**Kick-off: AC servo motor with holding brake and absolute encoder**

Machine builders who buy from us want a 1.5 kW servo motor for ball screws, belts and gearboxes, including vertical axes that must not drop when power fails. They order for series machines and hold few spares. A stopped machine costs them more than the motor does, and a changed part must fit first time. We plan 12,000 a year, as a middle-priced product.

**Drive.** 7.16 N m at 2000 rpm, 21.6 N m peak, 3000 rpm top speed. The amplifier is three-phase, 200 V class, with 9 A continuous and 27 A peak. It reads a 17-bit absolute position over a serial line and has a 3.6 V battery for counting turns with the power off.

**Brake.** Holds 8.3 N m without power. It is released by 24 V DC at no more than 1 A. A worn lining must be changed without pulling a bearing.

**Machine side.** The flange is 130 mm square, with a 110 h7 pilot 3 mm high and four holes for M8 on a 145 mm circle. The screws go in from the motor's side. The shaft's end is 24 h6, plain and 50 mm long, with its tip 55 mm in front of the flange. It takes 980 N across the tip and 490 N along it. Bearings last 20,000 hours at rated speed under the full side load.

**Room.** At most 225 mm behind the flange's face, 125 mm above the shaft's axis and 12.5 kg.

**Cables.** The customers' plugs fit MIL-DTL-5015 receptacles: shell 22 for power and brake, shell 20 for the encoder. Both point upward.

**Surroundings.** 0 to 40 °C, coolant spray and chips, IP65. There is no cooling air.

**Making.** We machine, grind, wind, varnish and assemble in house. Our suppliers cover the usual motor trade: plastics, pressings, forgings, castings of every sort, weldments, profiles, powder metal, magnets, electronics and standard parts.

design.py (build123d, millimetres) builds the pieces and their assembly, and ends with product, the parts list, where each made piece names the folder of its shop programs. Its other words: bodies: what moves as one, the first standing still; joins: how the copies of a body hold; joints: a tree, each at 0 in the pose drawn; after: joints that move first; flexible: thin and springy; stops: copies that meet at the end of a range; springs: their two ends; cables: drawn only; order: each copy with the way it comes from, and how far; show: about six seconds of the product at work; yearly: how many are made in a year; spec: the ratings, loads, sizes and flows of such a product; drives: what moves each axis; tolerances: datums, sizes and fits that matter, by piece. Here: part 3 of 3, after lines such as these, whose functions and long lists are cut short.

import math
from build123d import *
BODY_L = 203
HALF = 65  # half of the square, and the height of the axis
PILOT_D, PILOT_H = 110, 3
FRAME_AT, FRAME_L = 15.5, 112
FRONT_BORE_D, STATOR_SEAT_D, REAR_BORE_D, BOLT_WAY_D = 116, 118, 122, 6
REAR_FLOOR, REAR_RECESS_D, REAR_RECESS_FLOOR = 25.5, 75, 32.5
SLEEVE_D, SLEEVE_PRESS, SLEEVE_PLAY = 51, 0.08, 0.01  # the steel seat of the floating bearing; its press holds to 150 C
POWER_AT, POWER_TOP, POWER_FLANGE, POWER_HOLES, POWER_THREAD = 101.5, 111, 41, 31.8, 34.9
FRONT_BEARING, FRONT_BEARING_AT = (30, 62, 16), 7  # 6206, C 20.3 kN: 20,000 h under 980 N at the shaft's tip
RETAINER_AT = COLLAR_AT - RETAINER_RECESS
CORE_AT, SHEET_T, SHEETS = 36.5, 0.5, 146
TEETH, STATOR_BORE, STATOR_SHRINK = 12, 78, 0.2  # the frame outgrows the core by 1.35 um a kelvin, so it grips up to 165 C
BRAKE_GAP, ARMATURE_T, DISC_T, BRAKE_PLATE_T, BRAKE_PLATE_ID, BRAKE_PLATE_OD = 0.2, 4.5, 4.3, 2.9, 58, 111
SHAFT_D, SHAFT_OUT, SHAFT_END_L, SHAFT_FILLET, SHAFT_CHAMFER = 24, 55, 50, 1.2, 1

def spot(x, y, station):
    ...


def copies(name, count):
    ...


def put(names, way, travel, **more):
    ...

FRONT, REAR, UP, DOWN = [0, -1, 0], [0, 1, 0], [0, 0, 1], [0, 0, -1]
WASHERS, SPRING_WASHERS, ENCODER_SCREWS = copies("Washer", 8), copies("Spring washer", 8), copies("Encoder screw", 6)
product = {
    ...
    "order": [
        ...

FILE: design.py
        put("Encoder base-1", REAR, 25), put(ENCODER_SCREWS[:3], REAR, 25), put(copies("Board dowel", 2), REAR, 10), put("Encoder emitter-1", REAR, 20), put("Encoder mask-1", REAR, 10),
        put("@disc", REAR, 20), put("Disc hub screw-1", REAR, 20), put("@board", REAR, 10), put(ENCODER_SCREWS[3:], REAR, 15),
        put("Cover gasket-1", REAR, 30), put("Board plug-1", UP, 10), put("@cover", REAR, 30), put(copies("Cover screw", 4), REAR, 50),
        put("Rating label-1", [-1, 0, 0], 10), put(["Power cap-1", "Signal cap-1"], UP, 20),
    ],
    "show": [{"move": {"brake": BRAKE_GAP}, "seconds": 0.5}, {"move": {"shaft": 1440}, "seconds": 2.5}, {"move": {"shaft": 900}, "seconds": 1.5}, {"move": {"shaft": 1080}, "seconds": 1},
             {"move": {"brake": 0}, "seconds": 0.5}],
    "tolerances": {
        "Shaft": {"features": [{"at": [SHAFT_D / 2, 0, -SHAFT_OUT / 2], "size": "h6", "ra": 0.8}]},
        "Front bracket": {"datums": [[HALF - 5, 0, 0], [PILOT_D / 2, 0, -PILOT_H / 2]],
                          "features": [{"at": [PILOT_D / 2, 0, -PILOT_H / 2], "size": "h7"}, {"at": [FRONT_BEARING[1] / 2, 0, RETAINER_AT - 5], "size": "H7", "position": 0.04}]},
        "Frame": {"features": [{"at": [STATOR_SEAT_D / 2, 0, FRAME_L / 2], "size": "H7"}]},
        "Stator lamination": {"features": [{"at": [(STATOR_SEAT_D + STATOR_SHRINK) / 2, 0, SHEET_T / 2], "size": [-0.02, 0.09]}]},  # the loosest core still grips at 125 C
        "Rear bracket": {"features": [{"at": [SLEEVE_D / 2, 0, REAR_FLOOR], "size": "H7"}]},
    },
    "spec": {"grams": 11000, "size": [2 * HALF, BODY_L + SHAFT_OUT, HALF + POWER_TOP], "volts": 200, "watts": 1500, "ip": 65, "rpm": 3000,
             "mates": [["Front bracket-1", "PCD 145"]],
             "loads": [{"on": "Shaft-1", "newtons": 980, "way": DOWN, "at": spot(0, 0, -SHAFT_OUT)}, {"on": "Shaft-1", "newtons": 490, "way": REAR, "at": spot(0, 0, -SHAFT_OUT)},
                       {"joint": "shaft", "newton_metres": 21.6}]},
}
